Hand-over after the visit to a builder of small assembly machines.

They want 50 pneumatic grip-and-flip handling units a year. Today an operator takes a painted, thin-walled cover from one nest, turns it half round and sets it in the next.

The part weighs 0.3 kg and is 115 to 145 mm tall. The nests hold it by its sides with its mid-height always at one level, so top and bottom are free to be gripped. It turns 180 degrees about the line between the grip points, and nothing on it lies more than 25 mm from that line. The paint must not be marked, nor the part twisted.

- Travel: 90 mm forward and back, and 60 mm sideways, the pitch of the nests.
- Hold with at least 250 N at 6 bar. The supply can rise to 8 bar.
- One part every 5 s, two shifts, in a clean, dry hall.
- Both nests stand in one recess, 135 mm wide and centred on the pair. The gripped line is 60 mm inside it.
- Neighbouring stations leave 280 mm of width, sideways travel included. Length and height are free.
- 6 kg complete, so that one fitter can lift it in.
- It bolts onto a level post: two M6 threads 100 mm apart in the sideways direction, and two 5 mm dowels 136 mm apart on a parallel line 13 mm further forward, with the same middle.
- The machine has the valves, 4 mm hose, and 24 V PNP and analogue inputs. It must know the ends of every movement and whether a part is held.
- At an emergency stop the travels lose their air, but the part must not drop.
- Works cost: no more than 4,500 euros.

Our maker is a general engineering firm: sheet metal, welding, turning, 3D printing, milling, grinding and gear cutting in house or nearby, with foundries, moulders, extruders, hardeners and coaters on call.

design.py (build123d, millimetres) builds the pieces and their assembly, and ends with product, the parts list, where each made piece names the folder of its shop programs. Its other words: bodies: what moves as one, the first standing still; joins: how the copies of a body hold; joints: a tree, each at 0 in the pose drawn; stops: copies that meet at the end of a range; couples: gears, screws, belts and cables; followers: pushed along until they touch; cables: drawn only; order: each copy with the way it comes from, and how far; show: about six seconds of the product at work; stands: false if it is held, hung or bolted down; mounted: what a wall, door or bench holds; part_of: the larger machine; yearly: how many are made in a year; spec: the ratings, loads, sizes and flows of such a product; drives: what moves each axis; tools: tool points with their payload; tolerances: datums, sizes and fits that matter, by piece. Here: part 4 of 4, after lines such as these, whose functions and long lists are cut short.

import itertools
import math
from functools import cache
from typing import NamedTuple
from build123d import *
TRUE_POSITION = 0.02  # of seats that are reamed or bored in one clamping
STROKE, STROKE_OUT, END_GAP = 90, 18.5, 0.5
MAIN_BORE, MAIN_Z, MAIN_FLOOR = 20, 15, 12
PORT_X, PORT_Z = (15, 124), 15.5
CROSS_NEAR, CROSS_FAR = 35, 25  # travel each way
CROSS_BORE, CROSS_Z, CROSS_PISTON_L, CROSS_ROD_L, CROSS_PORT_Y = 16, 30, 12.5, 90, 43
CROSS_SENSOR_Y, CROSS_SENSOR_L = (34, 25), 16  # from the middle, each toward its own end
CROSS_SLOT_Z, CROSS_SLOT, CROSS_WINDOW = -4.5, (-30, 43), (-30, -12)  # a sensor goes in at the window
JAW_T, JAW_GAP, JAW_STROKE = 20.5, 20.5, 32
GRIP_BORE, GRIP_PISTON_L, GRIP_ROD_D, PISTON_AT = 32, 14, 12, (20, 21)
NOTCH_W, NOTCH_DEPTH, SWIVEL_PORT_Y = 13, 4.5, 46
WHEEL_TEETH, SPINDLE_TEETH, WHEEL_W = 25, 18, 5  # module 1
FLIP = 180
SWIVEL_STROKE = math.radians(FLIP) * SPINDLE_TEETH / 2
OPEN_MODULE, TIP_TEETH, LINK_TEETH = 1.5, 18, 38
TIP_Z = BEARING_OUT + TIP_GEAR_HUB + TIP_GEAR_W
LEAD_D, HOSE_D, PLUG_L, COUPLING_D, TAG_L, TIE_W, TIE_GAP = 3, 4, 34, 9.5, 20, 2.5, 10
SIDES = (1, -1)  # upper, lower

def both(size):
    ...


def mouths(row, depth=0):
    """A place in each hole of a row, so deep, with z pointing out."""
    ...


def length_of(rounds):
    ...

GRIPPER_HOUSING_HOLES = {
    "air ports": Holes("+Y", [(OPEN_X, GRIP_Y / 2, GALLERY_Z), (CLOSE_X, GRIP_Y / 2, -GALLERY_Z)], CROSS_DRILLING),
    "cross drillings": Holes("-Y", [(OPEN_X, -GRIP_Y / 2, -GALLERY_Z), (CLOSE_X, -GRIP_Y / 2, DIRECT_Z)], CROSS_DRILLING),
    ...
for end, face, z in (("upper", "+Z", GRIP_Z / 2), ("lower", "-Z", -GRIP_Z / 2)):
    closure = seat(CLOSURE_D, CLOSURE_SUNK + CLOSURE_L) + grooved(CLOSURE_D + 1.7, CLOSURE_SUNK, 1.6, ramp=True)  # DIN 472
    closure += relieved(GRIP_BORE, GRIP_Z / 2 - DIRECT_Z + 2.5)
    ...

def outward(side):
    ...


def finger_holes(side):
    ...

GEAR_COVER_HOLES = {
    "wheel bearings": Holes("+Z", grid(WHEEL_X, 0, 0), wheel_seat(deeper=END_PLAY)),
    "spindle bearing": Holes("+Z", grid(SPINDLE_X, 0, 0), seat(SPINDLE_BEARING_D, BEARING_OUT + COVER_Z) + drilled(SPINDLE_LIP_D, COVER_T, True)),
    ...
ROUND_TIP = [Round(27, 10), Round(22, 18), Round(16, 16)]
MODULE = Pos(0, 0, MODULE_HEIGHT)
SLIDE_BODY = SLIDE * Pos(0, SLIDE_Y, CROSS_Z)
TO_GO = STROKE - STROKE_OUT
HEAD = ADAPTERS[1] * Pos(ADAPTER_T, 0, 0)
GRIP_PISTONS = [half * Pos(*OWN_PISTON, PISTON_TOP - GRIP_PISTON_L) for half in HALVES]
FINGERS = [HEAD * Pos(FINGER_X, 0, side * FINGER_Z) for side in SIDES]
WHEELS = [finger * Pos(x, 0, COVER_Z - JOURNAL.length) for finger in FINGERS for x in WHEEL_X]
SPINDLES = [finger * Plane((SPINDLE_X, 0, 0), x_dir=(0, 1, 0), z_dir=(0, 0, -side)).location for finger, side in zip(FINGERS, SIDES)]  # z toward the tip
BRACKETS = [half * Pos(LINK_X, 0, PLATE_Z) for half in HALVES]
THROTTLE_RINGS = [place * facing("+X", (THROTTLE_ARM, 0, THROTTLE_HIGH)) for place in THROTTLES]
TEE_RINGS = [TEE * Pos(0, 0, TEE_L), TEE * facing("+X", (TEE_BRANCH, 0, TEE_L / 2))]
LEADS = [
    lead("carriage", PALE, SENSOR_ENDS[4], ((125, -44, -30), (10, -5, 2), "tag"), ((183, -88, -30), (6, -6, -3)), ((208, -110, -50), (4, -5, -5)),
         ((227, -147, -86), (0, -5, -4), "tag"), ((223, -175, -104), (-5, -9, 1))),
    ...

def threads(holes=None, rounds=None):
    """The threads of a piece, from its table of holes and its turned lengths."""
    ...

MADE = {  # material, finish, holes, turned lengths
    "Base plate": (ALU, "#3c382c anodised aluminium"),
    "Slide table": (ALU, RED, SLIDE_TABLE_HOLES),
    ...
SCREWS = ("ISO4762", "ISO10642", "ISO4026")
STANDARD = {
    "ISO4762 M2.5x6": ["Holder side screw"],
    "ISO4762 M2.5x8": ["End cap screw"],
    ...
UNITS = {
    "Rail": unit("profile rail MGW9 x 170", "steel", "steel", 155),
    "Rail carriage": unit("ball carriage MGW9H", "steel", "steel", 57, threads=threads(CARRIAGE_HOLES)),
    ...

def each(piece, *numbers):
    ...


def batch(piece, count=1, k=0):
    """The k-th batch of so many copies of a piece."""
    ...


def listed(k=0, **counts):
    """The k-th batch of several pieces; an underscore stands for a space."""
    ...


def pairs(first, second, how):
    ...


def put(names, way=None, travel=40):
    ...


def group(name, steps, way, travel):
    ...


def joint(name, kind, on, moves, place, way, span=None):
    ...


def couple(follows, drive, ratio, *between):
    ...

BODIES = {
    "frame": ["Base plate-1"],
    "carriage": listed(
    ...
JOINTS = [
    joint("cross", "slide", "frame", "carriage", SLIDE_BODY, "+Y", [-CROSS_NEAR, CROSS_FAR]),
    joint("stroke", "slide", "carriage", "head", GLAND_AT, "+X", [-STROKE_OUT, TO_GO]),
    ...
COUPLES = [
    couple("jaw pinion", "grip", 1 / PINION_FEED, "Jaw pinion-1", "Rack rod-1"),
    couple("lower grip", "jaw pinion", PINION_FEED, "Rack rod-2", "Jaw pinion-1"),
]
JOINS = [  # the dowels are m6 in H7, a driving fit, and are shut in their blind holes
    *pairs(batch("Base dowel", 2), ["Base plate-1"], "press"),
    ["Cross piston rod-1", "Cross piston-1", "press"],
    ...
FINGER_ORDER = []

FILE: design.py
for k, (half, side) in enumerate(zip(("upper", "lower"), SIDES)):
    n, jaw, outer, inner = k + 1, f"{half} jaw", outward(side), outward(-side)
    plate, housing, support = (f"{half.title()} {piece}-1" for piece in ("jaw plate", "finger housing", "support rod"))
    tip, link, flip = (("Round tip-1", "Link tube-1", "flip"), ("Block tip-1", "Link shaft-1", "lower flip"))[k]
    wheels, inners, outers = batch("Train wheel", 3, k), batch("Wheel bearing inner", 6, k), batch("Wheel bearing outer", 6, k)
    spindle_inners, spindle_outers = batch("Spindle bearing inner", 2, k), batch("Spindle bearing outer", 2, k)
    turns = [f"{half} wheel {w + 1}" for w in range(3)]
    BODIES[jaw] = [plate, housing, support, *outers, *spindle_outers] + listed(
        k, Jaw=1, Jaw_screw=1, Rack_screw=1, Jaw_dowel=2, Rack_rod=1, Grip_rod=1, Grip_piston=1, Grip_piston_seal=1, Piston_circlip=1, Jaw_plate_screw=4,
        Support_washer=2, Support_bolt=1, Finger_screw=4, Finger_dowel=2, Gear_cover=1, Cover_sleeve=2, Gear_cover_screw=6, End_cap=2, End_cap_seal=2, End_cap_screw=8,
        Swivel_stop=2, Sealing_washer=2, Swivel_stop_nut=2, Finger_fitting=2, Switch_holder=1, Holder_screw=1, Sensor_bracket=1, Sensor_bracket_screw=2,
        Swivel_sensor=2, Link_bracket=1, Link_bracket_screw=2, Bracket_dowel=2, Link_bush=1, Flip_stop=2, Flip_stop_nut=2,
        Holder_side_screw=1, Horn_screw=1)
    BODIES[f"{half} piston"] = listed(k, Swivel_rack=1, Swivel_piston=2, Swivel_piston_seal=2, Swivel_magnet=1)
    BODIES[f"{half} spindle"] = [tip, *spindle_inners] + listed(
        k, Spindle=1, Spindle_shim=2, Flip_dog=1, Spindle_key=1, Tip_gear=1, Tip_dowel=1, Tip_insert=1, Tip_set_screw=1, Switch_cam=1, Cam_set_screw=1)
    BODIES[f"{half} link"] = [link] + listed(k, Link_key=1, Link_gear=1, Link_washer=1, Link_screw=1)
    BODIES |= {name: [wheels[w], *inners[w::3]] for w, name in enumerate(turns)}
    JOINTS += [
        joint(flip, "hinge", jaw, f"{half} spindle", SPINDLES[k], "+Z", [0, FLIP]),
        joint(f"{half} link", "hinge", jaw, f"{half} link", BRACKETS[k], "+Z"),
        joint(f"{half} piston", "slide", jaw, f"{half} piston", FINGERS[k], "+Y", [0, SWIVEL_STROKE]),
        *[joint(name, "hinge", jaw, name, WHEELS[3 * k + w], "+Z") for w, name in enumerate(turns)],
    ]
    if side > 0:
        COUPLES += [couple("upper link", flip, -TIP_TEETH / LINK_TEETH, "Link gear-1", "Tip gear-1")]
    else:
        # The cross pin slides in the shaft's slot and turns it; the two are no gears
        COUPLES += [couple("lower link", "upper link", 1, "Link shaft-1", "Link pin-1"), couple(flip, "lower link", -LINK_TEETH / TIP_TEETH, "Tip gear-2", "Link gear-2")]
    COUPLES += [
        couple(turns[2], flip, -SPINDLE_TEETH / WHEEL_TEETH, wheels[2], f"Spindle-{n}"),
        couple(turns[1], turns[2], -1, wheels[1], wheels[2]),
        couple(turns[0], turns[1], -1, wheels[0], wheels[1]),
        couple(f"{half} piston", turns[0], -math.radians(WHEEL_TEETH / 2), f"Swivel rack-{n}", wheels[0]),
    ]
    JOINS += [
        *pairs(listed(k, Rack_rod=1, Grip_rod=1), [f"Jaw-{n}"], "press"),
        [f"Grip rod-{n}", f"Grip piston-{n}", "press"],
        *pairs(batch("Swivel piston", 2, k), [f"Swivel rack-{n}"], "press"),
        *pairs(listed(k, Jaw_dowel=2, Finger_dowel=2, Bracket_dowel=2), [plate], "press"),
        *pairs(outers[:3] + spindle_outers[:1], [housing], "glue"),  # retaining compound, which cures with the cover on; the cover's rings float
        *pairs(inners, wheels, "press"),
        *pairs([*spindle_inners, f"Flip dog-{n}"], [f"Spindle-{n}"], "press"),
        [f"Link bush-{n}", f"Link bracket-{n}", "press"],
        [f"Tip insert-{n}", tip, "press"],  # knurled, and pressed in hot
    ]
    finger = [
        put(housing),
        *group(f"{half} rack", [put(f"Swivel rack-{n}"), put(f"Swivel magnet-{n}", outer), put(f"Swivel piston-{2 * n - 1}", "-Y"), put(f"Swivel piston seal-{2 * n - 1}", "-Y")], "-Y", 90),
        *group(f"{half} far piston", [put(f"Swivel piston-{2 * n}"), put(f"Swivel piston seal-{2 * n}", "+Y")], "+Y", 60),
        *group(f"{half} spindle", [
            put(f"Spindle-{n}"), put(f"Flip dog-{n}", "-X"), put(f"Spindle shim-{2 * n - 1}", "+Z", 50), put([spindle_inners[0], spindle_outers[0]], "+Z", 50),
        ], "-Z", 80),
        *[step for w, name in enumerate(turns)
          for step in group(name, [put(wheels[w]), put([inners[w], outers[w]], "+Z"), put([inners[w + 3], outers[w + 3]], "-Z")], "-Z", 80)],
        put(f"Spindle shim-{2 * n}", "-Z", 50), put([spindle_inners[1], spindle_outers[1]], "-Z", 50), put(batch("Cover sleeve", 2, k), "-Z"), put(f"Gear cover-{n}", "-Z", 60),
        put(batch("Gear cover screw", 6, k), "-Z"), put(batch("Flip stop", 2, k), "+Y"), put(batch("Flip stop nut", 2, k), "+Y"),
        *[put(batch(piece, count, 2 * k + end), way) for end, way in enumerate(("-Y", "+Y"))
          for piece, count in (("End cap seal", 1), ("End cap", 1), ("End cap screw", 4), ("Swivel stop", 1), ("Sealing washer", 1), ("Swivel stop nut", 1))],
        put(f"Spindle key-{n}", "+Y"), put(f"Tip gear-{n}", inner), put(f"Switch cam-{n}", outer), put(f"Cam set screw-{n}", "+Y"),
        *group(f"{half} holder", [put(f"Switch holder-{n}"), put(f"Holder side screw-{n}", "-X")], outer, 40),
        *[put(batch(piece, count, k), outer)
          for piece, count in (("Holder screw", 1), ("Sensor bracket", 1), ("Sensor bracket screw", 2), ("Swivel sensor", 2), ("Finger fitting", 2))],
        put(f"Horn screw-{n}", "+Y" if side > 0 else "-Y"),
    ]
    FINGER_ORDER += group(f"{half} arm", [
        put(plate), put(listed(k, Jaw_dowel=2, Bracket_dowel=2), inner), put(batch("Finger dowel", 2, k), outer),
        *group(f"{half} bracket", [put(f"Link bracket-{n}"), put(f"Link bush-{n}", outer)], inner, 30),
        put(batch("Link bracket screw", 2, k), inner),
        put(link, inner), *[put("Link clip-1", "-X", 20)] * k,
        put(f"Link key-{n}", "+X", 10), put(f"Link gear-{n}", outer), put(f"Link washer-{n}", outer), put(f"Link screw-{n}", outer),
        *group(f"{half} finger", finger, outer, 90),
        put(batch("Finger screw", 4, k), inner), put(f"Tip dowel-{n}", inner),
        *group(f"{half} tip", [put(tip), put(f"Tip insert-{n}", "+Y")], inner, 40), put(f"Tip set screw-{n}", "+Y"),
        put(f"Support washer-{2 * n}", outer), put(f"Support bolt-{n}", outer), put(f"Support washer-{2 * n - 1}", inner), put(support, inner),
    ], outer, 200)
    FINGER_ORDER.append(put(batch("Jaw plate screw", 4, k), outer))
BODIES["lower jaw"].append("Grip magnet-1")
BODIES["upper link"].append("Link pin-1")
BODIES["lower link"].append("Link clip-1")
TAGS = [line.body for line in LEADS for _ in line.tags]
for n, line in enumerate(LEADS, 1):
    BODIES[line.body] += [f"Plug-{n}", f"Plug coupling-{n}"]
for n, body in enumerate(TAGS, 1):
    BODIES[body].append(f"Tag-{n}")


def throttle(k):
    return listed(k, Throttle=1, Throttle_elbow=1, Throttle_ring=1)


def end_stop(n, sensor):
    screw = group(f"stop screw {n}", [put(f"Stop screw-{n}"), put(f"Stop nut-{n}", "+X")], "-X", 40)
    return screw + [put([f"Sensor holder-{n}", sensor], "-X")]


SLIDE_ORDER = [
    put("Slide body-1"),
    *group("cross piston", [put("Cross piston-1"), put("Cross piston rod-1", "+Y"), put("Cross magnet-1", "-Y"), put("Cross piston seal-1", "-Y")], "+Y", 80),
    put("Slide cover seal-1", "-Y"), put("Slide front cover-1", "-Y"), put(batch("Slide cover screw", 4), "-Y"),
    put("Slide cover seal-2", "+Y", 70),
    *group("slide rear cover", [put("Slide rear cover-1"), put("Rod seal-1", "+Y")], "+Y", 70),
    put(batch("Slide cover screw", 4, 1), "+Y"),
    *[{"put": [f"Cross sensor-{n}"], "path": [(0, side * (y - sum(CROSS_WINDOW) / 2), 0), (side * 20, 0, 0)]} for n, side, y in zip((1, 2), SIDES, CROSS_SENSOR_Y)],
    put("Switch screw-2", "+X"), put("Switch screw-3", "-X"),
    *[put(names, way, 60) for n, way, stop in ((1, "-Y", "Near cross stop-1"), (2, "+Y", "Far cross stop-1"))
      for names in (stop, f"Cross stop nut-{n}", [f"Cross damper-{n}", f"Cross plunger-{n}"], f"Cross damper nut-{n}")],
    put(throttle(0), "-X"),
]
GRIPPER_ORDER = [
    put("Gripper housing-1"),
    put(each("Gallery plug", 1, 2, 3), "-Y"), put(each("Gallery plug", 4, 5), "+Z"), put(each("Gallery plug", 6, 7), "-Z"),
    put(each("Rack bush", 1, 2), "+Z"), put(each("Rack bush", 3, 4), "-Z"),
    *[step for n, side in enumerate(SIDES, 1) for step in group(f"grip piston {n}", [
        put(f"Grip rod-{n}"), put(f"Piston circlip-{n}", outward(-side), 70), put(f"Grip piston-{n}", outward(side), 120),
        put(f"Grip piston seal-{n}", outward(side), 120), *[put("Grip magnet-1", "-Z", 120)] * (side < 0),
    ], outward(side), 150)],
    *[step for n, way in enumerate(("+Z", "+Z", "-Z", "-Z"), 1) for step in group(f"closure {n}", [
        put(f"Closure-{n}"), *[put(f"{piece}-{n}", way) for piece in ("Closure bush", "Grip rod seal", "Closure seal")],
    ], way, 70) + [put(f"Closure circlip-{n}", way, 50)]],
    put("Rack rod-1", "+Z", 140), put("Rack rod-2", "-Z", 140),
    put(each("Rack wiper", 1, 2), "+Z", 50), put(each("Rack wiper", 3, 4), "-Z", 50), put("Pinion pin-1", "+X"),
    *group("jaw pinion", [put("Jaw pinion-1"), put("Needle bearing-1", "+X")], "+X", 30),
    put("Pinion cover-1", "+X"), put("Magnetic switch-1", "+Z", 80), put("Switch screw-1", "+Y"),
    *[put(f"{piece}-{n}", outward(side)) for n, side in enumerate(SIDES, 1) for piece in ("Jaw", "Jaw screw", "Rack screw")],
    put(listed(Gripper_fitting=1, Check_valve=1, Tee=1, Tee_ring=2), "+Y"),
    put(batch("Gripper dowel", 2), "-X"), put("Gripper adapter-1", "-X"), put(batch("Gripper screw", 4), "-X"),
]
MODULE_ORDER = [
    put("Module body-1"), put(batch("Ball bushing", 2), "+X"), put(batch("Ball bushing", 2, 1), "-X"),
    put("Stop plate-1", "-X"), put(batch("Stop plate screw", 2), "-X"),
    *group("main piston", [put("Main piston-1"), put("Main piston rod-1", "+X"), put("Main piston seal-1", "-X")], "+X", 120),
    *group("cylinder cover", [put("Cylinder cover-1"), put("Rod seal-2", "+X"), put("Cylinder cover seal-1", "-X")], "+X", 60),
    put("Cover circlip-1", "+X", 50),
    put(["Main damper-1", "Main plunger-1"], "-X", 50), put("Damper set screw-1", "-Y"), put("Damper set screw-2", "+Y"),
    *end_stop(1, "Home sensor-1"), put("Shoulder washer-2", "+X"),
    *group("front plate", [put("Front plate-1"), put(["Damper rod-1", "Stop rod-1"], "-X"), put(batch("Guide shaft", 2), "-X"), put(batch("Front shaft screw", 2), "+X")], "+X", 240),
    put("Rear plate-1", "-X"), put(batch("Rear shaft screw", 2), "-X"), put("Rod washer-2", "+X"), put("Rod nut-2", "+X"),
    put(["Main damper-2", "Main plunger-2"], "-X", 50), put("Main damper nut-1", "-X", 80),
    *end_stop(2, "Advance sensor-1"),
    put(throttle(3), "+Y"), put(throttle(2), "+Y"),
    put(batch("Centring sleeve", 2, 1), "+X"), put("Module adapter-1", "+X"), put(listed(Flange_screw=2, Small_flange_screw=2, Adapter_dowel=2), "+X"),
    *group("gripper", GRIPPER_ORDER, "+X", 40),
    put(batch("Adapter screw", 4), "-X"),
]
ORDER = [
    put("Slide table-1"), put("Rail-1", "+Z"), put(batch("Rail screw", 6), "+Z"), put("Rail carriage-1", "+Y", 150), put("Rail carriage-2", "+Y", 100),
    *group("slide body", SLIDE_ORDER, "+Z", 40),
    put(batch("Carriage screw", 8), "+Z"),
    put("Shoulder washer-1", "+Y"), put("Slide anchor plate-1", "+Y"), put(batch("Anchor screw", 4), "+Y"), put("Rod washer-1", "+Y"), put("Rod nut-1", "+Y"),
    put("Slide end plate-1", "-Y"), put(batch("End plate screw", 4), "-Y"),
    put(batch("Slide dowel", 2), "+Z"), put("Intermediate plate-1", "+Z"), put(listed(Intermediate_screw=4, Centring_sleeve=2), "+Z"),
    *group("module", MODULE_ORDER, "+Z", 60),
    put(batch("Module screw", 4), "-Z"), put(throttle(1), "+X"),
    *group("base", [put("Base plate-1"), put(batch("Base dowel", 2), "+Z")], "-Z", 30),
    put(batch("Base screw", 4), "-Z"),
    *FINGER_ORDER,
    put("Link pin-1", "+X", 18),
    {"put": batch("Tag", len(TAGS)), "in_place": "threaded"},  # each sensor comes with its lead, tags and moulded plug on it
    *[put([f"Plug-{n}", f"Plug coupling-{n}"], tuple(line.points[-1][1]), 5) for n, line in enumerate(LEADS, 1)],
    {"put": listed(Cable_tie=2, Coil_tie=2), "in_place": "tied"},
]


def air(mouth, room):
    return {"of": "air", "bar": 6, "in": tuple(mouth.position), "out": tuple(room.position), "bore": 1.5}


GRIPPER_PORTS = [HEAD * mouths(GRIPPER_HOUSING_HOLES["air ports"], -6)[0], TEE_RINGS[1]]  # opens, closes
AIR_WAYS = [  # from each fitting to the room that it fills
    (THROTTLE_RINGS[2], MODULE * Pos(PORT_X[0] + 2, 0, MAIN_Z)),
    (THROTTLE_RINGS[3], MODULE * Pos(PORT_X[1] - 10, 0, MAIN_Z + 7)),
    *[(ring, SLIDE_BODY * Pos(0, y, 6)) for ring, y in zip(THROTTLE_RINGS[:2], both(CROSS_PORT_Y))],
    *[(port, piston * Pos(13, 0, z)) for port, z in zip(GRIPPER_PORTS, (-3, GRIP_PISTON_L + 3)) for piston in GRIP_PISTONS],
    *[(finger * port, finger * Pos(0, y, 7)) for finger, side in zip(FINGERS, SIDES) for port, y in zip(mouths(finger_holes(side)["air ports"], -6), both(SWIVEL_PORT_Y))],
]


def in_line(table):
    """The drawing's tolerances that keep a spindle's two bearing seats in line across the centring sleeves."""
    rows = [table["sleeve seats"], table["spindle bearing"]]
    return {"general": "ISO 2768-mK", "features": [
        {"at": tuple(place.position), "d": row.steps[0].d, "size": "H7", "position": TRUE_POSITION} for row in rows for place in mouths(row, row.steps[0].depth / 2)]}


product = {
    "name": "Pneumatic grip-and-flip handling unit",
    "yearly": 50,
    "pieces": {
        **{name: {"folder": name.lower().replace(" ", "_"), "material": material, "finish": finish} | ({"threads": threads(*tables)} if tables else {})
           for name, (material, finish, *tables) in MADE.items()},
        **{name: {"bought": standard} | ({"finish": "zinc steel"} if standard.startswith(SCREWS) else {}) for standard, names in STANDARD.items() for name in names},
        **UNITS,
    },
    "bodies": BODIES,
    "joins": JOINS,
    "joints": JOINTS,
    "couples": COUPLES,
    "followers": [
        {"joint": "return plunger", "between": ["Main plunger-1", "Damper rod-1"], "toward": -1},
        {"joint": "advance plunger", "between": ["Main plunger-2", "Module body-1"], "toward": -1},
        {"joint": "near plunger", "between": ["Cross plunger-1", "Slide end plate-1"], "toward": -1},
        {"joint": "far plunger", "between": ["Cross plunger-2", "Slide anchor plate-1"], "toward": -1},
    ],
    "stops": [
        {"joint": "cross", "at": -CROSS_NEAR, "between": ["Near cross stop-1", "Slide end plate-1"]},
        {"joint": "cross", "at": CROSS_FAR, "between": ["Far cross stop-1", "Slide anchor plate-1"]},
        {"joint": "stroke", "at": -STROKE_OUT, "between": ["Stop rod-1", "Stop screw-1"]},
        {"joint": "stroke", "at": TO_GO, "between": ["Stop screw-2", "Stop plate-1"]},
        {"joint": "grip", "at": 0, "between": ["Upper support rod-1", "Lower support rod-1"]},
        {"joint": "grip", "at": JAW_STROKE, "between": ["Grip piston-1", "Closure-1"]},
        {"joint": "flip", "at": 0, "between": ["Flip dog-1", "Flip stop-1"]},
        {"joint": "flip", "at": FLIP, "between": ["Flip dog-1", "Flip stop-2"]},
    ],
    "drives": [  # the weaker way of each cylinder after seal friction: rated at 6 bar, peak at 8 bar
        {"joint": "cross", "by": ["Cross piston-1", "Slide body-1"], "rated": 82, "peak": 110, "speed": 300},
        {"joint": "stroke", "by": ["Module body-1", "Main piston-1"], "rated": 140, "peak": 187, "speed": 400},
        {"joint": "grip", "by": ["Gripper housing-1", "Grip piston-1"], "rated": 370, "peak": 495, "speed": 120},
        {"joint": "flip", "by": ["Upper finger housing-1", "Swivel piston-1"], "rated": 0.8, "peak": 1.1, "speed": 450},
        # With fingers this long the jaw guides take a quarter of the grip by friction: about 280 N reach the work.
        # The lower finger's cylinder, on the same valve, adds as much again; the second grip piston drives the lower jaw
    ],
    "tools": [{"on": "Round tip-1", "at": tuple((SPINDLES[0] * Pos(0, 0, TIP_Z + length_of(ROUND_TIP))).position), "payload_kg": 0.3}],  # the load
    # Air: 6 bar from two 5/3 valves (travel axes, centre exhausted) and two 5/2 valves in the machine, by 4 mm hose to the push-in fittings:
    #   cross (Throttle-1, -2), stroke (Throttle-3 advances, -4 returns), flip (Finger fitting-1 and -3 turn, -2 and -4 turn back),
    #   grip (Gripper fitting-1 opens, and a 4 mm push-in tee in its hose, packed loose with the unit and not drawn, pilots Check valve-1 open through the end of Tee-1; the branch of Tee-1 closes).
    # Stop: the button drops both 5/3 valves, which empties both travels. Throttle-3 and -4 are set alike, so both chambers of the stroke
    #   empty together and no air is left to drive the head. The grip keeps its air, and Check valve-1 traps it if the supply fails.
    # 24 V DC, 0.2 A from the machine's input module feeds nine sensors, each by a three-core lead on an M8 plug:
    #   PNP inputs: cross: Cross sensor-1, -2 (Plug-1, -2); flip: Swivel sensor-1 to -4 (Plug-4 to -7);
    #   stroke: Home sensor-1 and Advance sensor-1, whose plugs are built in.
    #   Analogue input: Magnetic switch-1 (Plug-3) follows the whole jaw stroke, and so tells open, part held and shut empty.
    # There is no motor, brake, board or fan. The machine must provide the valves, the throttles for closing and flip, the fuse, the stop button,
    #   and a guard with an interlocked door round the whole unit and its travel.
    "cables": [
        *[{"d": LEAD_D, "finish": line.finish, "through": [[line.body if k > 1 else line.root, tuple(spot), tuple(way)] for k, (spot, way) in enumerate(line.points)]}
          for line in LEADS],
    ],
    "order": ORDER,
    "tolerances": {"Gear cover": in_line(GEAR_COVER_HOLES), "Upper finger housing": in_line(finger_holes(1)), "Lower finger housing": in_line(finger_holes(-1))},
    "show": [
        {"move": {"grip": JAW_STROKE, "cross": -CROSS_NEAR}, "seconds": 0.8},
        {"move": {"stroke": TO_GO}, "seconds": 0.8},
        {"move": {"grip": 0}, "seconds": 0.6},
        {"move": {"stroke": -STROKE_OUT}, "seconds": 0.8},
        {"move": {"flip": FLIP, "cross": CROSS_FAR}, "seconds": 1.2},
        {"move": {"stroke": TO_GO}, "seconds": 0.8},
        {"move": {"grip": JAW_STROKE}, "seconds": 0.5},
        {"move": {"stroke": 0, "flip": 0, "cross": 0, "grip": 0}, "seconds": 1},
    ],
    "stands": False,
    "mounted": ["Base plate-1"],  # on a post of the machine's frame
    "part_of": "assembly machine",
    "spec": {
        # As drawn the unit weighs 8.1 kg; its head of 4.7 kg and the payload of 0.3 kg take up the module's 5 kg.
        "grams": 6000,
        "volts": 24,
        "loads": [
            {"joint": "grip", "newtons": 370},  # on a workpiece it acts at the tips, 127 mm from the piston rod: 47 N m on each jaw and its two rods
            *[{"in": name, "bar": 8} for name in ("Slide body-1", "Module body-1", "Gripper housing-1", "Upper finger housing-1")],
        ],
        "flows": [air(mouth, room) for mouth, room in AIR_WAYS],
    },
}
